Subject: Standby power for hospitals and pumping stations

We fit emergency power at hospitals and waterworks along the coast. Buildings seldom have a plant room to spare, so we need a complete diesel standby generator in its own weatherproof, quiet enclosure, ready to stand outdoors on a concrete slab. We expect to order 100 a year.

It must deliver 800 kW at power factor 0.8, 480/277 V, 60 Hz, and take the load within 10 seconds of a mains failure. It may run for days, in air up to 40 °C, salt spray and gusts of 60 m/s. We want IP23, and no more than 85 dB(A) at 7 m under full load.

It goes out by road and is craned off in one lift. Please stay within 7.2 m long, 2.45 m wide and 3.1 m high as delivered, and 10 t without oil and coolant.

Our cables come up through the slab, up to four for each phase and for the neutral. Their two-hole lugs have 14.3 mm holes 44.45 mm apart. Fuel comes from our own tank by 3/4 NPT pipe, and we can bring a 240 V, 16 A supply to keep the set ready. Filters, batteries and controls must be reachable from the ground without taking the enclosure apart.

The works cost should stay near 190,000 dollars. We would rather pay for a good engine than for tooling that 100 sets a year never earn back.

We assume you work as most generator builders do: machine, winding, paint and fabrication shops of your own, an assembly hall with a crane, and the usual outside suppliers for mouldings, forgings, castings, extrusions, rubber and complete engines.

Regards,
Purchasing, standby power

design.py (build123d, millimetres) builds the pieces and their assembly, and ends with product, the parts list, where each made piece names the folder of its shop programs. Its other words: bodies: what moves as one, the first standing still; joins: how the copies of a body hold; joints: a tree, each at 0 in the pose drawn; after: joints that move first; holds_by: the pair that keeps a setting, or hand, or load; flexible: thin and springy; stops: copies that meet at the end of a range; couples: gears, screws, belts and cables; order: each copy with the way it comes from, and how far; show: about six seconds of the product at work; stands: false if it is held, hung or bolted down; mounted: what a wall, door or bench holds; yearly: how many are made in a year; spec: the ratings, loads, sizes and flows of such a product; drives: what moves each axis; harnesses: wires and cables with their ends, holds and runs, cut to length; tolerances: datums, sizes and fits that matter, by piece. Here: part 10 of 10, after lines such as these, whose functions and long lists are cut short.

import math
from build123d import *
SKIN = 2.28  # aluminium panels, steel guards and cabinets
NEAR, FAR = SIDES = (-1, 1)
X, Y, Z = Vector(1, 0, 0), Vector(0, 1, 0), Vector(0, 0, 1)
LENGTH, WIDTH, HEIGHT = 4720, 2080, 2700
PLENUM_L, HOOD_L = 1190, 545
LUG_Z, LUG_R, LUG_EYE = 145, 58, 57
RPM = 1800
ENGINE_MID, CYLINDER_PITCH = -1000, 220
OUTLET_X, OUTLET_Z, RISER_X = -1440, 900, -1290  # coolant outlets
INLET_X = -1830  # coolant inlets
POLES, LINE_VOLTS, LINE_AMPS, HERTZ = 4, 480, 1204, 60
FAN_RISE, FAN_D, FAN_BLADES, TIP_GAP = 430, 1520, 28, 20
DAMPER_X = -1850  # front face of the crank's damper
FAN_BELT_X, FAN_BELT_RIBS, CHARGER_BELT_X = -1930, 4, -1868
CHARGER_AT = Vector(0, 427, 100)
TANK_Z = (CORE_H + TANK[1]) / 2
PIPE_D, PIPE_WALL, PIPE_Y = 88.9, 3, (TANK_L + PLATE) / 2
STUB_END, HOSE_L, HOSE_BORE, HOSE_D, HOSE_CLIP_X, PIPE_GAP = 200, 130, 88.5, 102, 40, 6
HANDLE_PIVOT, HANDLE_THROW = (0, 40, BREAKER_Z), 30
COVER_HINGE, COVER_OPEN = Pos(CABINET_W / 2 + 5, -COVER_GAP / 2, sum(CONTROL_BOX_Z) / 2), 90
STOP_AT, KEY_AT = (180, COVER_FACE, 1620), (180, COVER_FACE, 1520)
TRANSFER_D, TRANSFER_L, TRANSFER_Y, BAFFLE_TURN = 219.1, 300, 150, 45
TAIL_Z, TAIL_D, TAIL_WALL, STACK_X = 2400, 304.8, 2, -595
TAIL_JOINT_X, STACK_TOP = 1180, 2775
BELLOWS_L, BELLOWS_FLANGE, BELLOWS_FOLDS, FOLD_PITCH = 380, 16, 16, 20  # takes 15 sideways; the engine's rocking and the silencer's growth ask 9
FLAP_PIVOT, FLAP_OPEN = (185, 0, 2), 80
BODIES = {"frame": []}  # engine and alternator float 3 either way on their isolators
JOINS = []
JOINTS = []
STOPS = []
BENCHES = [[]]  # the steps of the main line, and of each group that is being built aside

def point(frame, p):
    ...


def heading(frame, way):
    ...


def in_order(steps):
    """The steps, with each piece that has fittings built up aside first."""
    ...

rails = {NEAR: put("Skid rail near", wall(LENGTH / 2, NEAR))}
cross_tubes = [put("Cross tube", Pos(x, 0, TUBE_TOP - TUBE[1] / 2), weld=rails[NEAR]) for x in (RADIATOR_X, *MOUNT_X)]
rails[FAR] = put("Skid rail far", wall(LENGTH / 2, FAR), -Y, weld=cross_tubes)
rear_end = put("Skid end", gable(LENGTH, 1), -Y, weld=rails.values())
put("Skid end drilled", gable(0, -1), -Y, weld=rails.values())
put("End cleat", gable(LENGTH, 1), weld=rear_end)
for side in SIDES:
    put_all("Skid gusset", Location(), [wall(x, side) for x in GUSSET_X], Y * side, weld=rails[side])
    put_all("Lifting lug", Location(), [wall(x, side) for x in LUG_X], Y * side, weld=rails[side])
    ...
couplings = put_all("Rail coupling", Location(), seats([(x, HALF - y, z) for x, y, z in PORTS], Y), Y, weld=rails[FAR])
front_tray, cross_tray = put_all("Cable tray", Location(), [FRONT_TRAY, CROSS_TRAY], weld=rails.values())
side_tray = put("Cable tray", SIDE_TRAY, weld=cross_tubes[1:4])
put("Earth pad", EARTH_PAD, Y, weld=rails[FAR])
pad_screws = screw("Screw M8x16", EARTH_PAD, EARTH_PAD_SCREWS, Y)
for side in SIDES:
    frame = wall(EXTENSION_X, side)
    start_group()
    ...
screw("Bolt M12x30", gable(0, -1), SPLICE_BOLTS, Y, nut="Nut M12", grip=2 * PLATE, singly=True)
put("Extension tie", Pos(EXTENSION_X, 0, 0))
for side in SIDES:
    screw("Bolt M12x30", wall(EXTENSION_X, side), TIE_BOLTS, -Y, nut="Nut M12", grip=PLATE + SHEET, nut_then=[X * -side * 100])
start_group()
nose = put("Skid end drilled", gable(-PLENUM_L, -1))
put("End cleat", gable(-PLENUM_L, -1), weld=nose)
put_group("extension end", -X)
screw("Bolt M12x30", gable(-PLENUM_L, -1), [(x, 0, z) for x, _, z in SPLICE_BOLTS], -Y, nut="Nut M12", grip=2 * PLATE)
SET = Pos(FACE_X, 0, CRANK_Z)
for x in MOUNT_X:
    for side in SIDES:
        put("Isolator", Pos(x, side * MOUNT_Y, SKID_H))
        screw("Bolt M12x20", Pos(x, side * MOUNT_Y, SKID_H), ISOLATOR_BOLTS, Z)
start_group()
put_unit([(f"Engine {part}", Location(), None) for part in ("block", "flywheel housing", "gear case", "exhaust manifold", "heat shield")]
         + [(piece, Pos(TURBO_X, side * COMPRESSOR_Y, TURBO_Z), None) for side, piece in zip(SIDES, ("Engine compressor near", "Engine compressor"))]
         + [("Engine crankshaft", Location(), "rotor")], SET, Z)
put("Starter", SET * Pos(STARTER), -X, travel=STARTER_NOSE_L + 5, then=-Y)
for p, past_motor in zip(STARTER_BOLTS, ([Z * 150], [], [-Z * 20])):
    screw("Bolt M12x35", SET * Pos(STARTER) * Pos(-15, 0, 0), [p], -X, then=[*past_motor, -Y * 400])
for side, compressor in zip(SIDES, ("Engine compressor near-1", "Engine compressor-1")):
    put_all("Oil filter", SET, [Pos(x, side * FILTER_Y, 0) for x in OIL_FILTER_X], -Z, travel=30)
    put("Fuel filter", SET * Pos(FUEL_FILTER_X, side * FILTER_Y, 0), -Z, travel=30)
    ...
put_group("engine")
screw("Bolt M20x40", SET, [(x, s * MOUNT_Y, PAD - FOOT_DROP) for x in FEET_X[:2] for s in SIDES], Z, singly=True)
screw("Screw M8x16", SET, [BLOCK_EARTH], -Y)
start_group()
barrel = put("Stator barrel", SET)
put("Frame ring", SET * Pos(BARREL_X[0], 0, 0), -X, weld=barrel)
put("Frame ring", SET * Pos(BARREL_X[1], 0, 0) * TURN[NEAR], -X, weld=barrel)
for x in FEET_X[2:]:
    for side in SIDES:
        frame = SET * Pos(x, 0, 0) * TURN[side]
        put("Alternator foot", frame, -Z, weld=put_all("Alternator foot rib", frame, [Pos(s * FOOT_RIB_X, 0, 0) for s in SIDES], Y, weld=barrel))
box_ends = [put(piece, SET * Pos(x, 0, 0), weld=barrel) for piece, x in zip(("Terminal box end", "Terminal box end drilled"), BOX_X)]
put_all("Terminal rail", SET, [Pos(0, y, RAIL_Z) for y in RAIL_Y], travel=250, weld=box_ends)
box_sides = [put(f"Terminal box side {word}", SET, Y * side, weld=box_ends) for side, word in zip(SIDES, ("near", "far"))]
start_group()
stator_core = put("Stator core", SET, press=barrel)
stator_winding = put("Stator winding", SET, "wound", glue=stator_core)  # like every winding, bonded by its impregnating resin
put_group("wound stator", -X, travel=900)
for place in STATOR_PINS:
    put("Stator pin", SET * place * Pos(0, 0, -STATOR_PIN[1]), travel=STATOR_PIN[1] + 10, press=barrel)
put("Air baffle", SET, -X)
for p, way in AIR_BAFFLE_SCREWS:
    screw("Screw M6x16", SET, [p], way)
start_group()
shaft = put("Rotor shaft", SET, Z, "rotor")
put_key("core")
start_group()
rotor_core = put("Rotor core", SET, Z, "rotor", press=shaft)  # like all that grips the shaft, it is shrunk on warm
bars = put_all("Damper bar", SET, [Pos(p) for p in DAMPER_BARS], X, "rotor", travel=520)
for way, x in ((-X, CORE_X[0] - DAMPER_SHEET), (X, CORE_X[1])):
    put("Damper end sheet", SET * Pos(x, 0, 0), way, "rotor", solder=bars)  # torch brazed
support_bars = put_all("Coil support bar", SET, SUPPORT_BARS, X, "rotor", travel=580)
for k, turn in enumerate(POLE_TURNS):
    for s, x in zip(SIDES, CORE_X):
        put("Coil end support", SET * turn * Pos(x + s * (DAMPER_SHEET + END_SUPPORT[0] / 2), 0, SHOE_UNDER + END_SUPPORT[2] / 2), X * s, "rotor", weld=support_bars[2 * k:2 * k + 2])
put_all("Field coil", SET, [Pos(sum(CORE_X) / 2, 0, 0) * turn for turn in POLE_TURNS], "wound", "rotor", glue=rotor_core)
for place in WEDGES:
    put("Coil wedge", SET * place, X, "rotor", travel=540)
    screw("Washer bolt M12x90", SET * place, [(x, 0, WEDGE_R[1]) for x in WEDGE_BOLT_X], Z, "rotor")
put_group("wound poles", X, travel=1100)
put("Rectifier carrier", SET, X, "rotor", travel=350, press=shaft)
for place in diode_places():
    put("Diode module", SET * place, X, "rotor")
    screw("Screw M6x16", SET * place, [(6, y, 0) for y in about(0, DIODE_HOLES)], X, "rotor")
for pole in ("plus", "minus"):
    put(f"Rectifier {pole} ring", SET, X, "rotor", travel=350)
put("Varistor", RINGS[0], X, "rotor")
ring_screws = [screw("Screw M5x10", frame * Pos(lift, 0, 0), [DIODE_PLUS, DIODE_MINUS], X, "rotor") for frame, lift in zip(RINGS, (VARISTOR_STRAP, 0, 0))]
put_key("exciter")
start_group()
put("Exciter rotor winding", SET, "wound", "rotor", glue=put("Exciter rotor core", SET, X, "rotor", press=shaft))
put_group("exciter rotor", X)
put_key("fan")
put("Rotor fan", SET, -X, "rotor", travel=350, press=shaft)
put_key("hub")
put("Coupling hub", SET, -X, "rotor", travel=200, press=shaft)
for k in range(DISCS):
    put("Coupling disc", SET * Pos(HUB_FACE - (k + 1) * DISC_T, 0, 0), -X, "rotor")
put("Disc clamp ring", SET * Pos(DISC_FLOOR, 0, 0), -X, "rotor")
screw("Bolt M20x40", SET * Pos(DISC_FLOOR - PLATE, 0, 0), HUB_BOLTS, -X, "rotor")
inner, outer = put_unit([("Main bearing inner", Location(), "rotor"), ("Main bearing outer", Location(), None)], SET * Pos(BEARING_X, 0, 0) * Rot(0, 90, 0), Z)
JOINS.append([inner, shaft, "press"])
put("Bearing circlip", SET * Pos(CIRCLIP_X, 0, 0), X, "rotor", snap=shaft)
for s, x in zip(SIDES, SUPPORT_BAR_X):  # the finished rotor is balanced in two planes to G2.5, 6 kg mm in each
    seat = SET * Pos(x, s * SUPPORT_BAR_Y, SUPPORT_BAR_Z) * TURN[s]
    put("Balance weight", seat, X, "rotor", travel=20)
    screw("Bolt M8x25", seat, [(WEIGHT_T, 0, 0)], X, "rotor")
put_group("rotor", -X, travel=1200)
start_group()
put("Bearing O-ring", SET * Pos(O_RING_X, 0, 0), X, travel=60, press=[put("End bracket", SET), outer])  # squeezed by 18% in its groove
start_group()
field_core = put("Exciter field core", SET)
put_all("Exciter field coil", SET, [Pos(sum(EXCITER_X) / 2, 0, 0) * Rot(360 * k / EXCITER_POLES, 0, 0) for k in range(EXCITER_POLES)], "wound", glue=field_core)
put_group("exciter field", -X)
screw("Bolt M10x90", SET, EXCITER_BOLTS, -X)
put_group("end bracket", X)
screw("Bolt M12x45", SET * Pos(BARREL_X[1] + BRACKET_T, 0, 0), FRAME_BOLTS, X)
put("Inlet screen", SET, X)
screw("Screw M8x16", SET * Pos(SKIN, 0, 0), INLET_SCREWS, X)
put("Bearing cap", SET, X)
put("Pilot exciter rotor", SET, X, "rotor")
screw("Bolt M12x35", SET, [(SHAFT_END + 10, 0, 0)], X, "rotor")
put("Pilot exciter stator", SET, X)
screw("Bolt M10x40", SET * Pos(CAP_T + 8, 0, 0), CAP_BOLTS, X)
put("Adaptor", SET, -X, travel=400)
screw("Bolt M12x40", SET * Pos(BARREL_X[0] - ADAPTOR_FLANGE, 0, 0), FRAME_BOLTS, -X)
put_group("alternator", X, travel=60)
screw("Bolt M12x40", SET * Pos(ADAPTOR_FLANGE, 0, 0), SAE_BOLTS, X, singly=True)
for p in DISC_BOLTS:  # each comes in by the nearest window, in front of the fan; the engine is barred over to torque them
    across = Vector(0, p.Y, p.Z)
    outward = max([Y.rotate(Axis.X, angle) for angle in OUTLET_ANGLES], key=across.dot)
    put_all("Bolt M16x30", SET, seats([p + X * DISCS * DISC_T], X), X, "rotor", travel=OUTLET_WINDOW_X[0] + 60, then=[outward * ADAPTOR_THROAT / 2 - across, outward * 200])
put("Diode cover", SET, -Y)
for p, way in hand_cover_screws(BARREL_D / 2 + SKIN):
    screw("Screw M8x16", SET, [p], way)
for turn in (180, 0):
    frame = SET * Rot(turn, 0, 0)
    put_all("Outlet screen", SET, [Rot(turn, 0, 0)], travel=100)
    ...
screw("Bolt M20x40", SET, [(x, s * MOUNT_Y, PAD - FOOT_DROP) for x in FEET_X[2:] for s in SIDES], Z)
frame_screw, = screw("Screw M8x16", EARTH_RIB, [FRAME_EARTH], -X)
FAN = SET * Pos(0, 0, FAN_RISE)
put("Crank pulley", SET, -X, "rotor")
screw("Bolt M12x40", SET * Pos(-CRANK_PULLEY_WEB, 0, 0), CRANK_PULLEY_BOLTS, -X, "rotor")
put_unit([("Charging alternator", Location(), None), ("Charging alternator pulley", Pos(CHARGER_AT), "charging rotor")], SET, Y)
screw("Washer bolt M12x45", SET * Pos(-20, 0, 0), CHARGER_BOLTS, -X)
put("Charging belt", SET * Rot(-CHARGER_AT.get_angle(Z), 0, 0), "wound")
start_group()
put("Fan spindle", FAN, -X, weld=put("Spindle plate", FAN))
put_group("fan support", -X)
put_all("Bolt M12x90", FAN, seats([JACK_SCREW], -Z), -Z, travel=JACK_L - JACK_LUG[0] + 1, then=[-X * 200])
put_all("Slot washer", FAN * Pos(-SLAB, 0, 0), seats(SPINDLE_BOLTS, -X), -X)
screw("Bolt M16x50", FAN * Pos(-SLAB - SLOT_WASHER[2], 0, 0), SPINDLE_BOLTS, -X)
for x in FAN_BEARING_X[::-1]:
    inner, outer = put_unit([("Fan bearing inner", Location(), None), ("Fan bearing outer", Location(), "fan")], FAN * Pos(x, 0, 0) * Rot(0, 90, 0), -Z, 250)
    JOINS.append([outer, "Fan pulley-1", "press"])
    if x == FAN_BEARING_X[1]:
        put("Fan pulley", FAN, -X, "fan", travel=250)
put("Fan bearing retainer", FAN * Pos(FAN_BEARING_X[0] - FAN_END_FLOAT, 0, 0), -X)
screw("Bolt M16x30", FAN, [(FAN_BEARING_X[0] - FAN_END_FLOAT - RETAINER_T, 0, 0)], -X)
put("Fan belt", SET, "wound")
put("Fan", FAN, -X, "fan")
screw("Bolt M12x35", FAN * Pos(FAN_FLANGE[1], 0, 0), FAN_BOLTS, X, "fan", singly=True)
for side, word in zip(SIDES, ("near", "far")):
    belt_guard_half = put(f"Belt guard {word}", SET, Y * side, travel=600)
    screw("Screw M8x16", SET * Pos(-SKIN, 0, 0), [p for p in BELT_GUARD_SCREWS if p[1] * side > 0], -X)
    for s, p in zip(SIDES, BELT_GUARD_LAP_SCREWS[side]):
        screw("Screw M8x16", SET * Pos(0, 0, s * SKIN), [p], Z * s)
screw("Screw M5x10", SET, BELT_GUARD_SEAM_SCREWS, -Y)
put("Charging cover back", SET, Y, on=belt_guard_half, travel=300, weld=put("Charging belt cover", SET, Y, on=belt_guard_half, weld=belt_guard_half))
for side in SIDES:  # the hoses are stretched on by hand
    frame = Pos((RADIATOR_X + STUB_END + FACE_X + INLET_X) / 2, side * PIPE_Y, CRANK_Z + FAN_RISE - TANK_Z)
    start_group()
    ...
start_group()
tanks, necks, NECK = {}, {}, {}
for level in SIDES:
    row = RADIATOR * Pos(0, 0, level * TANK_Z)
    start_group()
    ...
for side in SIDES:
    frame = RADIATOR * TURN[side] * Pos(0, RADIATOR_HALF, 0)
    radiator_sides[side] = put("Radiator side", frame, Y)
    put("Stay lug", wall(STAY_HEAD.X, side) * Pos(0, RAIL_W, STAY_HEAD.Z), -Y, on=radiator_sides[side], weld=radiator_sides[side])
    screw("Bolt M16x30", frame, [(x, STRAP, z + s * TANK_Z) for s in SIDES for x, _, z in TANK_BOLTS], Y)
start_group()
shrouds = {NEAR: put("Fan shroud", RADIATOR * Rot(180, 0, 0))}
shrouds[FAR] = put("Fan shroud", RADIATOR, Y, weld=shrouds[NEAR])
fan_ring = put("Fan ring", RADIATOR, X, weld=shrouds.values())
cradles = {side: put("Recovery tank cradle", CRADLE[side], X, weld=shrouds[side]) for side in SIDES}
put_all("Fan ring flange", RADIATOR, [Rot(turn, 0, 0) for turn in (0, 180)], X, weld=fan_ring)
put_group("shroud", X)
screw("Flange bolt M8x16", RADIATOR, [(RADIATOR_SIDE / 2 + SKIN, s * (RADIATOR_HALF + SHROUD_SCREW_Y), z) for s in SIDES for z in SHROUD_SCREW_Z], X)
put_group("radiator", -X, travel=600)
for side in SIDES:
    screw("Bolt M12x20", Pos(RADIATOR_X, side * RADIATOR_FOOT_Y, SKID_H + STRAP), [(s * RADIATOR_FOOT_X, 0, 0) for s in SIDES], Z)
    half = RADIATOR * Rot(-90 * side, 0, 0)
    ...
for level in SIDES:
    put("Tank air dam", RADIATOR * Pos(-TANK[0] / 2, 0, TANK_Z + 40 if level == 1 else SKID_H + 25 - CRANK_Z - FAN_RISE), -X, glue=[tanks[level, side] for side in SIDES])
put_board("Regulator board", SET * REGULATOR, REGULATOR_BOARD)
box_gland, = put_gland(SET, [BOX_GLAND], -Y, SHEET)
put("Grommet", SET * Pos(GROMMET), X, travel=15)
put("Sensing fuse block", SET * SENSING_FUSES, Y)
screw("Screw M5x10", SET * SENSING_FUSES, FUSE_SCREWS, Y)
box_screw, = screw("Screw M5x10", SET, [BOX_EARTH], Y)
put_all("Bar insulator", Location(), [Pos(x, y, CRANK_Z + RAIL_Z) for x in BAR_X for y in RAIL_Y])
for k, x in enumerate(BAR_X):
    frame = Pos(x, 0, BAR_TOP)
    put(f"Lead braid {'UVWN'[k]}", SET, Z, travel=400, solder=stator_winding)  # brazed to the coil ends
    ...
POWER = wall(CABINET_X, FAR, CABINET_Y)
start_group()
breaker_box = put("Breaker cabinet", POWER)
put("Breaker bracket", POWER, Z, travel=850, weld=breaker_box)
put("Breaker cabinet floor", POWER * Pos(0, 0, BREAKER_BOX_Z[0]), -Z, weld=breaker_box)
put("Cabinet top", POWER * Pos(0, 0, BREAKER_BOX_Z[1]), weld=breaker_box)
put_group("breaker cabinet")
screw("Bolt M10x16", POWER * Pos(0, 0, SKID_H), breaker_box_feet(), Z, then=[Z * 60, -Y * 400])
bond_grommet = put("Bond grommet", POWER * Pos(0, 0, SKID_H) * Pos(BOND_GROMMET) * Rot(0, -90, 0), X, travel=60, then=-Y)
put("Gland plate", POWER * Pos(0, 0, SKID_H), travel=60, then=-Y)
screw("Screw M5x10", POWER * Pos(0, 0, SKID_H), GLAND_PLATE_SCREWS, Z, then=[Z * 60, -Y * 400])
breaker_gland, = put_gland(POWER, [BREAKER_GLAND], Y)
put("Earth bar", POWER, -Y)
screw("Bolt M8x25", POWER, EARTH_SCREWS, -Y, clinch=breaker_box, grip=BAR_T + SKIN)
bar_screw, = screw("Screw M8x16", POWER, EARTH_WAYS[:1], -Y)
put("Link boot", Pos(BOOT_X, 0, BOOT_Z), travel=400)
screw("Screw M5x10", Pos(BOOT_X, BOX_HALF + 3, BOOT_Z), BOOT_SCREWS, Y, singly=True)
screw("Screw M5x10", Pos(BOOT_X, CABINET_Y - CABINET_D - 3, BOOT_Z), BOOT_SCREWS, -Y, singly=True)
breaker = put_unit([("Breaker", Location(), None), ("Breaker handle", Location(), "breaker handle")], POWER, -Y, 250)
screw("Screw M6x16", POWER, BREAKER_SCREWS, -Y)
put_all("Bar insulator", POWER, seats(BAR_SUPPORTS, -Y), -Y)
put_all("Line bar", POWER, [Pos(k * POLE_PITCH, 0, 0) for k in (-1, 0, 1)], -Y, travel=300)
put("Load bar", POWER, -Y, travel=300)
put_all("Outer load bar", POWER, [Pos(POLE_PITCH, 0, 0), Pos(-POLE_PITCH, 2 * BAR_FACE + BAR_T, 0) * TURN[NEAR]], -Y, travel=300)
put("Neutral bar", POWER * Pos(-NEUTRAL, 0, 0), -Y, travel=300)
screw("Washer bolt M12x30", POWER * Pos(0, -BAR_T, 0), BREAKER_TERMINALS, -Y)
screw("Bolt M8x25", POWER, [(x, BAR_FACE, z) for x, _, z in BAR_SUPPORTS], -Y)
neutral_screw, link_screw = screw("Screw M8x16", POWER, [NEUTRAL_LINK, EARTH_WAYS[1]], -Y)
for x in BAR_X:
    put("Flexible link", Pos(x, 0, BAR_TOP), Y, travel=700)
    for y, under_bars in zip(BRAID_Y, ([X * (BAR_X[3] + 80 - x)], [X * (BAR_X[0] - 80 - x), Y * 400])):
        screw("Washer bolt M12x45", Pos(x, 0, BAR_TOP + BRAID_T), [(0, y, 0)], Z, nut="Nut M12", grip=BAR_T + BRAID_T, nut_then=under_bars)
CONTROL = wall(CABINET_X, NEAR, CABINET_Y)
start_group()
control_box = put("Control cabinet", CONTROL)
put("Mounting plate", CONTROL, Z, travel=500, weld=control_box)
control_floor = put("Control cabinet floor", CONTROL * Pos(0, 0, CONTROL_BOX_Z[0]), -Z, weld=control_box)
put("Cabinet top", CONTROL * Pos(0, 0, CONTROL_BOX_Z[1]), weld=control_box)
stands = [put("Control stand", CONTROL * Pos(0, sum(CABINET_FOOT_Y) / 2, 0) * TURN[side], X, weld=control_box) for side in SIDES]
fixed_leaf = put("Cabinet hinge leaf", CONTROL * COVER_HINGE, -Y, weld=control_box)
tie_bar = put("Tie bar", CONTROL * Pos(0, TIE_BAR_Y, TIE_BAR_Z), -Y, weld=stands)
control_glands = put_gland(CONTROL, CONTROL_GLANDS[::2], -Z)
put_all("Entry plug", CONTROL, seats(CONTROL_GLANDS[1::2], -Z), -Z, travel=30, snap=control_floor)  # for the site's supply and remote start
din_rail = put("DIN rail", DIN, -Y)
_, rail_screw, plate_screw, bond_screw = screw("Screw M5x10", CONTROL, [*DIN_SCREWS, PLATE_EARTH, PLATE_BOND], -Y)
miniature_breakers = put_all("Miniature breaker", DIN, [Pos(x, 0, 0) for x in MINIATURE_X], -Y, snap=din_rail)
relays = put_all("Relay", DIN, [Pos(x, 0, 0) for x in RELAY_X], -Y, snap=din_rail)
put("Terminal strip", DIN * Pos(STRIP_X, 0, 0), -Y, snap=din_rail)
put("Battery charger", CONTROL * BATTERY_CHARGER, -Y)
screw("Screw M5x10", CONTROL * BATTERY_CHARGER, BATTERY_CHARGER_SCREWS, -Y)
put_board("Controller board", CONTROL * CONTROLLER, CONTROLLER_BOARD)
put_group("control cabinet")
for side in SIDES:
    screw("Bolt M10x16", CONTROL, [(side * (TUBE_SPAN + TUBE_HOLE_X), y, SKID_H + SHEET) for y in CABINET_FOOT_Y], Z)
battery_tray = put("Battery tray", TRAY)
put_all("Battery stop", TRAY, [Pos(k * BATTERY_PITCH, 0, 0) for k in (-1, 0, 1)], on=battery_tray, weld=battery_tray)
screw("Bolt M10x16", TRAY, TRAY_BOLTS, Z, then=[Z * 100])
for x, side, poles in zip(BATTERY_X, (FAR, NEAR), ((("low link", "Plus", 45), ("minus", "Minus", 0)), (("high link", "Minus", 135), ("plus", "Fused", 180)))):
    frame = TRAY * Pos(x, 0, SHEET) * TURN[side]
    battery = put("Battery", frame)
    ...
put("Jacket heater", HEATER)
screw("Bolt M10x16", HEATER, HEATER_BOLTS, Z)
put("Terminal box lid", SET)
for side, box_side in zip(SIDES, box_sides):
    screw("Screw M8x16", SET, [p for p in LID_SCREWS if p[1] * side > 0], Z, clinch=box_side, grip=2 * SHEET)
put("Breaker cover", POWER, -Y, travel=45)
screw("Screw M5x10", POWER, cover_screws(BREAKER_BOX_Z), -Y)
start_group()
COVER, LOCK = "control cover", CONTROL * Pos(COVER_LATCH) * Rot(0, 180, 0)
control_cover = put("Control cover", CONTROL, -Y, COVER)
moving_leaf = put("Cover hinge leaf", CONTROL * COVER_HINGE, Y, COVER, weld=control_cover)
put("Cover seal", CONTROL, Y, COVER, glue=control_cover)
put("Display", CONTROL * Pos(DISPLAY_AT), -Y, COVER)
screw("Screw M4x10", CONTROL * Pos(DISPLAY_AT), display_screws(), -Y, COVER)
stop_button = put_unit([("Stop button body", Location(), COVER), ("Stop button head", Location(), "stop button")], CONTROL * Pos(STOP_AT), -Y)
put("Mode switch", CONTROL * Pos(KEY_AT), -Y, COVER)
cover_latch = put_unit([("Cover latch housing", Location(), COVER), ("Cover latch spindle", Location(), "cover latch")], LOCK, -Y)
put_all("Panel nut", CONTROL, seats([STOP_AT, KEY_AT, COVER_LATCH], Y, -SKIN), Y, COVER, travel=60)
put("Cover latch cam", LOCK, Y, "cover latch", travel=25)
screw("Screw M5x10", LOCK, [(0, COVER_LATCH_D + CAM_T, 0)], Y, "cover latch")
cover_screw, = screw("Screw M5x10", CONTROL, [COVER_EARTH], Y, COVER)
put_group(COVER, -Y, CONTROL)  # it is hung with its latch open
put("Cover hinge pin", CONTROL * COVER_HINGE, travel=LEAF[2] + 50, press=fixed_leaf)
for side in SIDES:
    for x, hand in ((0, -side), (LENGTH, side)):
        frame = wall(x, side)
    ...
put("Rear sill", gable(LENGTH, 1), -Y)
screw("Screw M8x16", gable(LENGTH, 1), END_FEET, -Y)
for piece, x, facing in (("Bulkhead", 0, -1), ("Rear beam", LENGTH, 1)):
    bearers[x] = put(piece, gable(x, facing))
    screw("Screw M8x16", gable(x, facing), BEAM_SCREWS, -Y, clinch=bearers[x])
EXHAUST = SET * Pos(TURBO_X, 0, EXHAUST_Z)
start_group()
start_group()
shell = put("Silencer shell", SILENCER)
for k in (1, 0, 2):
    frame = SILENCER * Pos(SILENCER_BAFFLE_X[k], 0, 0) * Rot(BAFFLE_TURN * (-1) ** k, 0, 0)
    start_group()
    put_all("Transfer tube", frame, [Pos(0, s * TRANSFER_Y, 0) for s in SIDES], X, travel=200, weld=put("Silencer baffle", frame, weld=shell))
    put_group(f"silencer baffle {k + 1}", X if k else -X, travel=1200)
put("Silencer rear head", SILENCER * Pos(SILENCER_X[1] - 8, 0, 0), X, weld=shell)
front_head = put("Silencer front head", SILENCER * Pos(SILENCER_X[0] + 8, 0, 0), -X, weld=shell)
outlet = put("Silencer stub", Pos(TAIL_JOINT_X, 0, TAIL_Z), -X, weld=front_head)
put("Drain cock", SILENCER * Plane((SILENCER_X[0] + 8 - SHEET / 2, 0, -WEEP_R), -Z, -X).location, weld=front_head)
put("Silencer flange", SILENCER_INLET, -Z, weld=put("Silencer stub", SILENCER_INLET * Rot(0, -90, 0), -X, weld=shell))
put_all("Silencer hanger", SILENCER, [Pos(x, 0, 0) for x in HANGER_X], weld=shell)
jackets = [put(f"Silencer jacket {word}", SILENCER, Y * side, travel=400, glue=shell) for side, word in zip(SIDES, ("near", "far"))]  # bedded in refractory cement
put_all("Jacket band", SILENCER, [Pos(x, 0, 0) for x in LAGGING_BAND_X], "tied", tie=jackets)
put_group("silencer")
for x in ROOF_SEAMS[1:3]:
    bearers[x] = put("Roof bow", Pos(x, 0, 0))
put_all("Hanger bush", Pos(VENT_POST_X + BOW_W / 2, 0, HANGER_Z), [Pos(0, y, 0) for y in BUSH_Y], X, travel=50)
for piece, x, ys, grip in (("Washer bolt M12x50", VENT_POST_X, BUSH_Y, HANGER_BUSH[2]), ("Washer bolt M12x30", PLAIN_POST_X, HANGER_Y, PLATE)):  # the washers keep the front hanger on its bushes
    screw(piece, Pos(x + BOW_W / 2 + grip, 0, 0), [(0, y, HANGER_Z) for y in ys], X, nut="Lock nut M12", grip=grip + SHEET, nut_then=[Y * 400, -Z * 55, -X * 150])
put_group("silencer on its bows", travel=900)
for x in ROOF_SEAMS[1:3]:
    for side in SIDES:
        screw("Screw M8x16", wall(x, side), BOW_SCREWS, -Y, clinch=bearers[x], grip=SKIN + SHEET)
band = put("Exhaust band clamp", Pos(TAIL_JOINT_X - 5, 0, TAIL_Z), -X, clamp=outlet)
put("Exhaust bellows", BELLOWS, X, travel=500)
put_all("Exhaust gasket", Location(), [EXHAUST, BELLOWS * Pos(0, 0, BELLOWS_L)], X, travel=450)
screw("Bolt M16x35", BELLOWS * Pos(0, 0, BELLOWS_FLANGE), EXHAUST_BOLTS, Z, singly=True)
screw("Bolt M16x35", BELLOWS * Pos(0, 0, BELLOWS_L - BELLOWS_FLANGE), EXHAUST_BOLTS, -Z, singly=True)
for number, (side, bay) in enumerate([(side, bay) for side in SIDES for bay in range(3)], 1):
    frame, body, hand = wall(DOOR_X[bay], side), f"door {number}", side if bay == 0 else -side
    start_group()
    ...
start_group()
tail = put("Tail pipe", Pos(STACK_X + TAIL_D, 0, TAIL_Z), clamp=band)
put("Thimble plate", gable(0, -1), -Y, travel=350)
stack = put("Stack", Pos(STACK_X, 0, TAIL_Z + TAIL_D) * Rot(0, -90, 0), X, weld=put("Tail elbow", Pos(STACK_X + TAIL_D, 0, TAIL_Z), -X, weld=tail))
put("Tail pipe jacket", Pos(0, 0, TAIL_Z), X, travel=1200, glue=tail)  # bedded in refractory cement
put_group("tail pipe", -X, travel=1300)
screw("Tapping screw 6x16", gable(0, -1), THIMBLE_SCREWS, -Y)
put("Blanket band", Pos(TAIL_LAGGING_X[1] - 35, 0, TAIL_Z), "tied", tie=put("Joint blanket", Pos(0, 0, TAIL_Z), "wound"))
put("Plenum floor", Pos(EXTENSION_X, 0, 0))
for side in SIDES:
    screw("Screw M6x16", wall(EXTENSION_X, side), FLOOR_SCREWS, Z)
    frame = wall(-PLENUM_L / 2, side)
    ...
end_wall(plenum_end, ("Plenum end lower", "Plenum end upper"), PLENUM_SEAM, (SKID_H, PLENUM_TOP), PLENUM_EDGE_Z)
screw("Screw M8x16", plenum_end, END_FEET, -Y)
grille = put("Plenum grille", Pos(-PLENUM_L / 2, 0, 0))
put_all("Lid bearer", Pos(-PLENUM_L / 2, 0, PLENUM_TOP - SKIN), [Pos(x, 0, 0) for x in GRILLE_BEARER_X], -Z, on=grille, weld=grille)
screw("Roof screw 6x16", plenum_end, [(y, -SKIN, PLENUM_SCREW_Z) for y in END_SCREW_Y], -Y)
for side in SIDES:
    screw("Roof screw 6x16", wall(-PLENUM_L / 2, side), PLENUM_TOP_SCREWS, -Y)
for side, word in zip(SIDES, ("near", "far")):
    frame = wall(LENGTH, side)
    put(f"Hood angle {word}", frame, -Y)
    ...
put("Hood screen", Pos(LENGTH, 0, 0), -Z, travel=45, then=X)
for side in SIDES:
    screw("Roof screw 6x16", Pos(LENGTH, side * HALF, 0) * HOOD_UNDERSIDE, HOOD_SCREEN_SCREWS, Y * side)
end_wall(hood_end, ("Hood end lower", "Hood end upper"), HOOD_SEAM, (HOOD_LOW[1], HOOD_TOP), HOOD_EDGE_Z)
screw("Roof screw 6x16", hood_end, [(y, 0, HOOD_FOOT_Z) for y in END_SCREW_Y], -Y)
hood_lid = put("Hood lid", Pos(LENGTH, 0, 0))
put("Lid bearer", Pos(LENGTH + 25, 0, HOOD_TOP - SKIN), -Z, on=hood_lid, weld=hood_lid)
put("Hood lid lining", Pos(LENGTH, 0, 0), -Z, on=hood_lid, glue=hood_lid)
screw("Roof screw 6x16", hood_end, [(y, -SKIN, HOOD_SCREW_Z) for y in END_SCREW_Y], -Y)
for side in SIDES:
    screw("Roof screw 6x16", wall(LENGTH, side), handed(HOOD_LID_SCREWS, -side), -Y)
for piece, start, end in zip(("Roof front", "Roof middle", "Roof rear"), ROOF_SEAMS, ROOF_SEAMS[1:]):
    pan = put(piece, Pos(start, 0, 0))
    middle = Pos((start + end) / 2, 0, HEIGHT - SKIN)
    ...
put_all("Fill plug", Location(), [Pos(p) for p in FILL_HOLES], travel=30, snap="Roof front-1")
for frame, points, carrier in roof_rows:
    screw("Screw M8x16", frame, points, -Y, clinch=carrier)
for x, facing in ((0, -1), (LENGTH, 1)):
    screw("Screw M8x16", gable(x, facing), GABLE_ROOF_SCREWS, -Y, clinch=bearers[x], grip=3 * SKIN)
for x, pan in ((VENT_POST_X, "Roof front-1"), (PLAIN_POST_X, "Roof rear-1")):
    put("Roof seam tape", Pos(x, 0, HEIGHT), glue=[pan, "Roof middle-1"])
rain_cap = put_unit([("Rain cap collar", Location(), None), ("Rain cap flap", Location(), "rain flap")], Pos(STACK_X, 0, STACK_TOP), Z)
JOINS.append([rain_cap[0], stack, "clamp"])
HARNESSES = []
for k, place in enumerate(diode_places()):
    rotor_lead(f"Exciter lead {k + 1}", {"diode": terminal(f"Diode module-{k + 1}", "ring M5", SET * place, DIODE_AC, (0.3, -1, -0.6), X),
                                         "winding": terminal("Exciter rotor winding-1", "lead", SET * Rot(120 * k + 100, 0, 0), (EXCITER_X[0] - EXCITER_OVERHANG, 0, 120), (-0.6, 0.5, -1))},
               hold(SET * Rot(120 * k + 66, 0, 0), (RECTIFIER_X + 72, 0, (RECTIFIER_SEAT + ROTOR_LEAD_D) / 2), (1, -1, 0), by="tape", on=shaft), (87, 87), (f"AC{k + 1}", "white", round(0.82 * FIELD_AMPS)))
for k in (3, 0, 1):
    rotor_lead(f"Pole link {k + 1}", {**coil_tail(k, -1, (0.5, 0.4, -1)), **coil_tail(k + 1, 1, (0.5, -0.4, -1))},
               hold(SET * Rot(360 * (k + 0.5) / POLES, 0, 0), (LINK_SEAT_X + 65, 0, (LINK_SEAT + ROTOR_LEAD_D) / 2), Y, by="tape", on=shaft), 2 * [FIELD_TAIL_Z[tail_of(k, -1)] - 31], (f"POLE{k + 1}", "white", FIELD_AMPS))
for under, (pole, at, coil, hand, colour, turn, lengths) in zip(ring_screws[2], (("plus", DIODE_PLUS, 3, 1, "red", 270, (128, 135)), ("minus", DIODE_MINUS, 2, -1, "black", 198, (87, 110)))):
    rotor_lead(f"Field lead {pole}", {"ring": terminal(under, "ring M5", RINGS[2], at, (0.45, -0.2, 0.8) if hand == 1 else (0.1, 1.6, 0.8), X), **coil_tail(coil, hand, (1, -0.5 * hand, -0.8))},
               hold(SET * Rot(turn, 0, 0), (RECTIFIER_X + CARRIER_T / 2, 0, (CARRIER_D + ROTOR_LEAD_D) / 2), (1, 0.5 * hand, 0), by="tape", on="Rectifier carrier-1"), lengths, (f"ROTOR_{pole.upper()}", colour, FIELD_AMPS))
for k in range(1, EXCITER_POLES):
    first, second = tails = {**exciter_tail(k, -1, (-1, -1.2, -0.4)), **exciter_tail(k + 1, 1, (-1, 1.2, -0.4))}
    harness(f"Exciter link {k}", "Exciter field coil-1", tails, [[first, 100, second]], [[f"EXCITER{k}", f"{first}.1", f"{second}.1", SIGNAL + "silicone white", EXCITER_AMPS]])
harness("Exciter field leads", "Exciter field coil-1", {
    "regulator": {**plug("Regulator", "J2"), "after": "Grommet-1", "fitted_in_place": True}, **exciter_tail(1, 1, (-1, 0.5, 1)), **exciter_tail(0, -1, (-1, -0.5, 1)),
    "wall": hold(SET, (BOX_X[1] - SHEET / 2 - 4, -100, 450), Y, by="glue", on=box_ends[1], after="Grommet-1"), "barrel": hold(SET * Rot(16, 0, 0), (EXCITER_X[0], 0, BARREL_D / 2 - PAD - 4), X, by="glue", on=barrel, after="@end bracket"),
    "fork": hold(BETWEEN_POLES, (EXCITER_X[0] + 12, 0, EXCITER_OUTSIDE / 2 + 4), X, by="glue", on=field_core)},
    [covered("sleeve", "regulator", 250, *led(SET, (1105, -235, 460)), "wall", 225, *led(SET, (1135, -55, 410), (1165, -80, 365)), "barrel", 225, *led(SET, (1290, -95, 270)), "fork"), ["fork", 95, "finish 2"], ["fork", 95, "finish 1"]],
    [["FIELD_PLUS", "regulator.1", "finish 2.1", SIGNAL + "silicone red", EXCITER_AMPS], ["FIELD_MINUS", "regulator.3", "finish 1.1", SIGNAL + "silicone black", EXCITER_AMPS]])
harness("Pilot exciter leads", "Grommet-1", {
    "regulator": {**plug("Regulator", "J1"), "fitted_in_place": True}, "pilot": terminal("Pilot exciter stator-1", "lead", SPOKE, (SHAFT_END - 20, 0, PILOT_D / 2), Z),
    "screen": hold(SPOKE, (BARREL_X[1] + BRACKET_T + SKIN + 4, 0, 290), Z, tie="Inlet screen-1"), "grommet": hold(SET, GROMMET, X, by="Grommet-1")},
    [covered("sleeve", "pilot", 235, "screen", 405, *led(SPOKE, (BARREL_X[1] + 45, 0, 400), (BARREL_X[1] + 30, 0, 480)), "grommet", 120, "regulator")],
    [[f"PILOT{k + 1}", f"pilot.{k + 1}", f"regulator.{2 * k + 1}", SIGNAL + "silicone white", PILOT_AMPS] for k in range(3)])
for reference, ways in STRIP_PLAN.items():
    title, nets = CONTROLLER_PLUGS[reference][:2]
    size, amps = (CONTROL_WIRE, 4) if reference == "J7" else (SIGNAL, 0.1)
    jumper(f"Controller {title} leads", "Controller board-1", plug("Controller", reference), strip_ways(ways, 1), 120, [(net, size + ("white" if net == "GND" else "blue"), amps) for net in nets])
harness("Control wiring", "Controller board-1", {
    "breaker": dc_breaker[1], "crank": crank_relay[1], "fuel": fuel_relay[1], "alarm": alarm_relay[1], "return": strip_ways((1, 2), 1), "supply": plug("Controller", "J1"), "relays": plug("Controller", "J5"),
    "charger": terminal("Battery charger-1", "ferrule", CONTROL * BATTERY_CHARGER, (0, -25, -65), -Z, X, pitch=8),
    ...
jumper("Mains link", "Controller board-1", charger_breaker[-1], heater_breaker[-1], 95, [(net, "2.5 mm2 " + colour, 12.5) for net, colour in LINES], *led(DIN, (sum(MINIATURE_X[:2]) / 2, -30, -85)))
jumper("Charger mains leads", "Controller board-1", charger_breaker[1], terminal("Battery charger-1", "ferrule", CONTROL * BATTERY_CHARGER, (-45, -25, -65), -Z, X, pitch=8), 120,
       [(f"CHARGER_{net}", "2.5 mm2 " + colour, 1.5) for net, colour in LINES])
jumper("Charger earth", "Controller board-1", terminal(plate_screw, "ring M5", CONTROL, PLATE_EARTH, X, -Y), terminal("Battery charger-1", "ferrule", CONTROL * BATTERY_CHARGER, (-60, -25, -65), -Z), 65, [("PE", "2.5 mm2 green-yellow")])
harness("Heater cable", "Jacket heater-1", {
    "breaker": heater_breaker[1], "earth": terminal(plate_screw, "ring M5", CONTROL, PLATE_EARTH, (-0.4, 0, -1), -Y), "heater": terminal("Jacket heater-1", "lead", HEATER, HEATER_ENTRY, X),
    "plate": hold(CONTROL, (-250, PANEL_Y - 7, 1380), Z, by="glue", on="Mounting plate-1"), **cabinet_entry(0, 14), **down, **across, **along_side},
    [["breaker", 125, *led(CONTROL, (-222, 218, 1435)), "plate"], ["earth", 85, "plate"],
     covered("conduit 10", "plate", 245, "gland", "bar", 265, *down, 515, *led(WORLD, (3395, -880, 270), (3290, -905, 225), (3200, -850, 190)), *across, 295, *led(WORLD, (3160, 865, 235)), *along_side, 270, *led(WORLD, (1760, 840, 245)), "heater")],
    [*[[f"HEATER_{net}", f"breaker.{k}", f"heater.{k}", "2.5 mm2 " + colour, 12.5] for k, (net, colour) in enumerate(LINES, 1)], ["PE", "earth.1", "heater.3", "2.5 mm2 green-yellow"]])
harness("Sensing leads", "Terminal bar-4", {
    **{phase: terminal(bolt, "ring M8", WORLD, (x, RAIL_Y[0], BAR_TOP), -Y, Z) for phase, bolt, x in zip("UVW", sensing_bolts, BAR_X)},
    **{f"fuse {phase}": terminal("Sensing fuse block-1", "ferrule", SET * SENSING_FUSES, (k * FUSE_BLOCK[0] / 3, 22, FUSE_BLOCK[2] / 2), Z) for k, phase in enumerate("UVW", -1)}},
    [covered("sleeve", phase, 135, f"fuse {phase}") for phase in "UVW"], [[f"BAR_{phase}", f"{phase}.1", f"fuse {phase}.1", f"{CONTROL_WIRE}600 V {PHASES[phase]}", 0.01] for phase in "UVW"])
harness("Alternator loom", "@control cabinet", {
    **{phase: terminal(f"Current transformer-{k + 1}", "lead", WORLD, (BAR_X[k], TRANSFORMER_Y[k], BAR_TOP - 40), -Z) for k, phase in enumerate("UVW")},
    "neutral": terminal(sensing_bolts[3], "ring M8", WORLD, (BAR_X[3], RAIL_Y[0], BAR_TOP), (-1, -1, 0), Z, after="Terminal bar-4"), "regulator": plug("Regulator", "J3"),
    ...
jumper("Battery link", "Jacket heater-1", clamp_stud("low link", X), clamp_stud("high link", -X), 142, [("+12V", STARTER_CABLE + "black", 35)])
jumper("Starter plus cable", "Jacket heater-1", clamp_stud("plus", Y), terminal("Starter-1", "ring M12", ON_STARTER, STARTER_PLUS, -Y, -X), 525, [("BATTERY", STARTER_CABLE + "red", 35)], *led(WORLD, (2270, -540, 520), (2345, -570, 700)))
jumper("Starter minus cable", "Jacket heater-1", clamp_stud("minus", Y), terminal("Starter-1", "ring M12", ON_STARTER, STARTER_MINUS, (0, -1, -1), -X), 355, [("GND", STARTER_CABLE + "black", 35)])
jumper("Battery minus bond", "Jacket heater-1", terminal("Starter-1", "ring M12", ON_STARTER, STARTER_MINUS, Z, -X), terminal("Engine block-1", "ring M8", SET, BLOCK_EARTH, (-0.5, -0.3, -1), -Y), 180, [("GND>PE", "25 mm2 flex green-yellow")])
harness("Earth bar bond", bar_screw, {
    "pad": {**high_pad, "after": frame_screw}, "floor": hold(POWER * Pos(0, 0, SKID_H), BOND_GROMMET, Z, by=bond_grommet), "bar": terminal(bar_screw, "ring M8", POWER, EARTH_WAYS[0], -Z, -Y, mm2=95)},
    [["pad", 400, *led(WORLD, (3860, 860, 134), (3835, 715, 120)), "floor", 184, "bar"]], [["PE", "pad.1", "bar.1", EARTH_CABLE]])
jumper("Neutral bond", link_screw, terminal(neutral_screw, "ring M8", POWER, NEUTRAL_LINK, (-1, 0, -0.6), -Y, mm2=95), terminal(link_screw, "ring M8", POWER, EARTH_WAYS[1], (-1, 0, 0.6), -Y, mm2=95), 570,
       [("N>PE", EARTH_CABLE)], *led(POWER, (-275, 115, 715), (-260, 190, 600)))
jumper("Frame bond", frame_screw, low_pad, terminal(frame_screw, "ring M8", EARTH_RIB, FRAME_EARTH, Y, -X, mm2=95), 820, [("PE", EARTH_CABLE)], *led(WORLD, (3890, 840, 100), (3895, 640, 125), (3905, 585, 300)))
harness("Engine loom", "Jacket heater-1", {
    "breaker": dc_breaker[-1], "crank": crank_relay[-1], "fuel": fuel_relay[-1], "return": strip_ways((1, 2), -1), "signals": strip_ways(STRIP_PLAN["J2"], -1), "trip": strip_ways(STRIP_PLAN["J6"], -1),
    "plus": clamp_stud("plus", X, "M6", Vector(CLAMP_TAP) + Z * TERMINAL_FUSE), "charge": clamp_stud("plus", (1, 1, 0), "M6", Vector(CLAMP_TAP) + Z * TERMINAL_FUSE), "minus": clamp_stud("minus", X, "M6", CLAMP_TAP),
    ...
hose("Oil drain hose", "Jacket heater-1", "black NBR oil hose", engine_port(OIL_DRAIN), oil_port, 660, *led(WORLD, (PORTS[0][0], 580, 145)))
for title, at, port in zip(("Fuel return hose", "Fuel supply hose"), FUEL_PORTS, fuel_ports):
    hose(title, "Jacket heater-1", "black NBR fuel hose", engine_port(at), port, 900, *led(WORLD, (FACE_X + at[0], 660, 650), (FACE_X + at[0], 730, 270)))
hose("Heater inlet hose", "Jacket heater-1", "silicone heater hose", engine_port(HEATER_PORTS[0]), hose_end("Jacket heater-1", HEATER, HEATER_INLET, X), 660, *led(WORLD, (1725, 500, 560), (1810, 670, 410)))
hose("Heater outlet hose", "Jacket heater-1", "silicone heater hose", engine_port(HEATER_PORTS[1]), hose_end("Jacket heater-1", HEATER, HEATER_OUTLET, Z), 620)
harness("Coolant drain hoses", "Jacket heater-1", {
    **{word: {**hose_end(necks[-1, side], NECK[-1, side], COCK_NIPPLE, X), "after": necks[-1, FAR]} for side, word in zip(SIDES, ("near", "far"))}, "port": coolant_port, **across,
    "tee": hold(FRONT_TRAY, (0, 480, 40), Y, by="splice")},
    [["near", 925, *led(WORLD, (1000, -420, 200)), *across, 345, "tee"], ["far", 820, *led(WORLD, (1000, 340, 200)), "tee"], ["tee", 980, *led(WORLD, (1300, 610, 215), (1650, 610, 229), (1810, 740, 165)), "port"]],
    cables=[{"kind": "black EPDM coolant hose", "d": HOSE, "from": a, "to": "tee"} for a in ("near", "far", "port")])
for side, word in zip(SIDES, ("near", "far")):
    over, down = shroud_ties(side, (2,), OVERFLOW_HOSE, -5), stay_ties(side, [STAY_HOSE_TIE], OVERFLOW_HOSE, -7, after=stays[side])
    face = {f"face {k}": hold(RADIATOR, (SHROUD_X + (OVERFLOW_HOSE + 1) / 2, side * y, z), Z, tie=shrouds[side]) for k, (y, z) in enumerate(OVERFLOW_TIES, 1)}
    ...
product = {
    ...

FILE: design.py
    "bodies": BODIES,
    "joins": JOINS,
    "joints": [
        {"name": "crank", "type": "hinge", "on": "frame", "moves": "rotor", "at": point(SET, (ENGINE_MID, 0, 0)), "axis": [1, 0, 0]},
        {"name": "fan", "type": "hinge", "on": "frame", "moves": "fan", "at": point(FAN, (FAN_BELT_X, 0, 0)), "axis": [1, 0, 0]},
        {"name": "charging rotor", "type": "hinge", "on": "frame", "moves": "charging rotor", "at": point(SET, CHARGER_AT + X * DAMPER_X), "axis": [1, 0, 0]},
        {"name": "breaker handle", "type": "hinge", "on": "frame", "moves": "breaker handle", "at": point(POWER, HANDLE_PIVOT), "axis": heading(POWER, -X), "range": [0, HANDLE_THROW], "holds_by": breaker},
        {"name": COVER, "type": "hinge", "on": "frame", "moves": COVER, "at": point(CONTROL * COVER_HINGE, (0, 0, 0)), "axis": [0, 0, 1], "range": [0, COVER_OPEN], "after": {"door 3": 120, "cover latch": 90}},
        {"name": "cover latch", "type": "hinge", "on": COVER, "moves": "cover latch", "at": point(LOCK, (0, 0, 0)), "axis": heading(LOCK, Y), "range": [0, 90], "holds_by": cover_latch},
        {"name": "stop button", "type": "slide", "on": COVER, "moves": "stop button", "at": point(CONTROL, STOP_AT), "axis": [0, 1, 0], "range": [0, 5], "holds_by": stop_button},
        {"name": "rain flap", "type": "hinge", "on": "frame", "moves": "rain flap", "at": point(Pos(STACK_X, 0, STACK_TOP), FLAP_PIVOT), "axis": [0, 1, 0], "range": [0, FLAP_OPEN], "holds_by": "load"},
        *JOINTS,
    ],
    "stops": [
        *STOPS,
        *[{"joint": "breaker handle", "at": angle, "between": breaker} for angle in (0, HANDLE_THROW)],
        {"joint": COVER, "at": COVER_OPEN, "between": [moving_leaf, fixed_leaf]},
        *[{"joint": "cover latch", "at": angle, "between": cover_latch} for angle in (0, 90)],
        *[{"joint": "stop button", "at": travel, "between": stop_button} for travel in (0, 5)],
        {"joint": "rain flap", "at": 0, "between": [rain_cap[1], stack]},
        {"joint": "rain flap", "at": FLAP_OPEN, "between": rain_cap},
    ],
    "couples": [
        {"follows": "fan", "drive": "crank", "between": ["Fan pulley-1", "Crank pulley-1"], "belt": "Fan belt-1"},
        {"follows": "charging rotor", "drive": "crank", "between": ["Charging alternator pulley-1", "Crank pulley-1"], "belt": "Charging belt-1"},
    ],
    "drives": [{"joint": "crank", "by": ["Engine block-1", "Engine crankshaft-1"], "rated": 4775, "peak": 4775, "speed": RPM * 6, "brake": False}],  # 900 kW, no overload

    # Supplies and what they feed:
    #   480/277 V, 1204 A: stator, lead braids, terminal bars, flexible links, line bars, breaker, load bars; the neutral runs past the breaker and is bonded to the earth bar.
    #   70 V, 3 A: pilot exciter to the regulator board; from there 28 V, 6 A to the exciter field, and 77 V, 17 A for 10 s when forcing.
    #   86 V, 75 A, on the rotor: exciter winding, three diode modules, four field coils in series.
    #   480 V through three 2 A fuses, and 5 A from each current transformer: the alternator loom, to regulator and controller.
    #   24 V from two batteries: starter (900 A while it cranks, 95 mm2), charging alternator (35 A, 16 mm2), control cabinet (fuse 20 A, 4 mm2, breaker 16 A).
    #     By the engine loom the controller reads speed pickup, level switches and, over CAN, the engine's senders, and works the shunt trip.
    #     The crank relay feeds the starter's magnetic switch, the fuel relay the engine controller; the stop button opens the supply of both.
    #     The site's remote start lands on the terminal strip, its alarm on the third relay.
    #   240 V, 16 A from the site: a miniature breaker each for jacket heater and battery charger (2.5 mm2).
    #     The charger's 10 A reach the batteries through the second pole of the 24 V breaker, a 4 mm2 wire of their own and the terminal fuse.
    #   Earth: site electrode, earth pad, earth bar and alternator frame; from the frame by the alternator loom to the control cabinet, its cover, charger and heater.
    #     Battery minus is bonded to the engine block, and the common of the current transformers to the cabinet's plate.
    "harnesses": HARNESSES,
    "order": in_order(BENCHES[0]),
    "show": [
        {"move": {f"latch {door} {level}": 90 for door in (1, 2, 3) for level in ("lower", "upper")}, "seconds": 0.6},
        {"move": {"door 1": 110, "door 2": 120, "door 3": 120}, "seconds": 1.6},
        {"move": {"cover latch": 90}, "seconds": 0.3},
        {"move": {COVER: 80}, "seconds": 0.8},
        {"move": {"crank": 720, "rain flap": 70, "breaker handle": HANDLE_THROW}, "seconds": 3.5, "steady": True},
    ],
    "stands": False,  # it is anchored to its pad
    "mounted": list(rails.values()),
    "spec": {
        "size": [PLENUM_L + LENGTH + HOOD_L, WIDTH + 2 * LUG_R, 2790],
        "grams": 8000000,
        # IP23: screens and cabinets keep fingers from what is live or turns, and the house keeps the rain off them
        "volts": LINE_VOLTS, "amps": LINE_AMPS, "hz": HERTZ, "watts": 800000, "ka": 10, "watts_lost": 42000, "cooling": "forced air, radiator", "ip": "IP23", "rpm": RPM, "use": "outdoor",
        "hot": {"Engine exhaust manifold-1": 473, "Exhaust bellows-1": 473, **{copy: 400 for copy in (shell, front_head, "Silencer rear head-1", tail, "Tail elbow-1", stack)}},
        "loads": [{"joint": "crank", "newton_metres": 4775}, *[{"in": tank, "bar": 0.5} for tank in tanks.values()]],
        "flows": [
            {"of": "exhaust gas", "bar": 0.059, "in": point(EXHAUST, Z * BELLOWS_FLANGE), "out": [STACK_X, 0, STACK_TOP - 20], "bore": TRANSFER_D - 2 * SKIN - 1},
            *[{"of": "coolant", "bar": 0.5, "in": point(SET, (OUTLET_X - HOSE_L, side * PIPE_Y, OUTLET_Z)), "out": point(SET, (INLET_X - HOSE_L, side * PIPE_Y, FAN_RISE - TANK_Z))} for side in SIDES],
        ],
        "mates": [
            ["Engine flywheel housing-1", "SAE housing 0"], ["Adaptor-1", "SAE adaptor 0"], ["Engine crankshaft-1", "SAE flywheel 18"], ["Coupling disc-4", "SAE disc 18"],
            ["Load bar-1", "NEMA pad 4"], ["Outer load bar-1", "NEMA pad 4"], ["Neutral bar-1", "NEMA pad 4"], ["DIN rail-1", "DIN rail"], ["Control cover-1", "22 mm hole"], ["Control cabinet floor-1", "gland hole M25"],
            ["Battery-1", "battery post +"], ["Rectifier carrier-1", "sink 34"],
        ],
    },
}
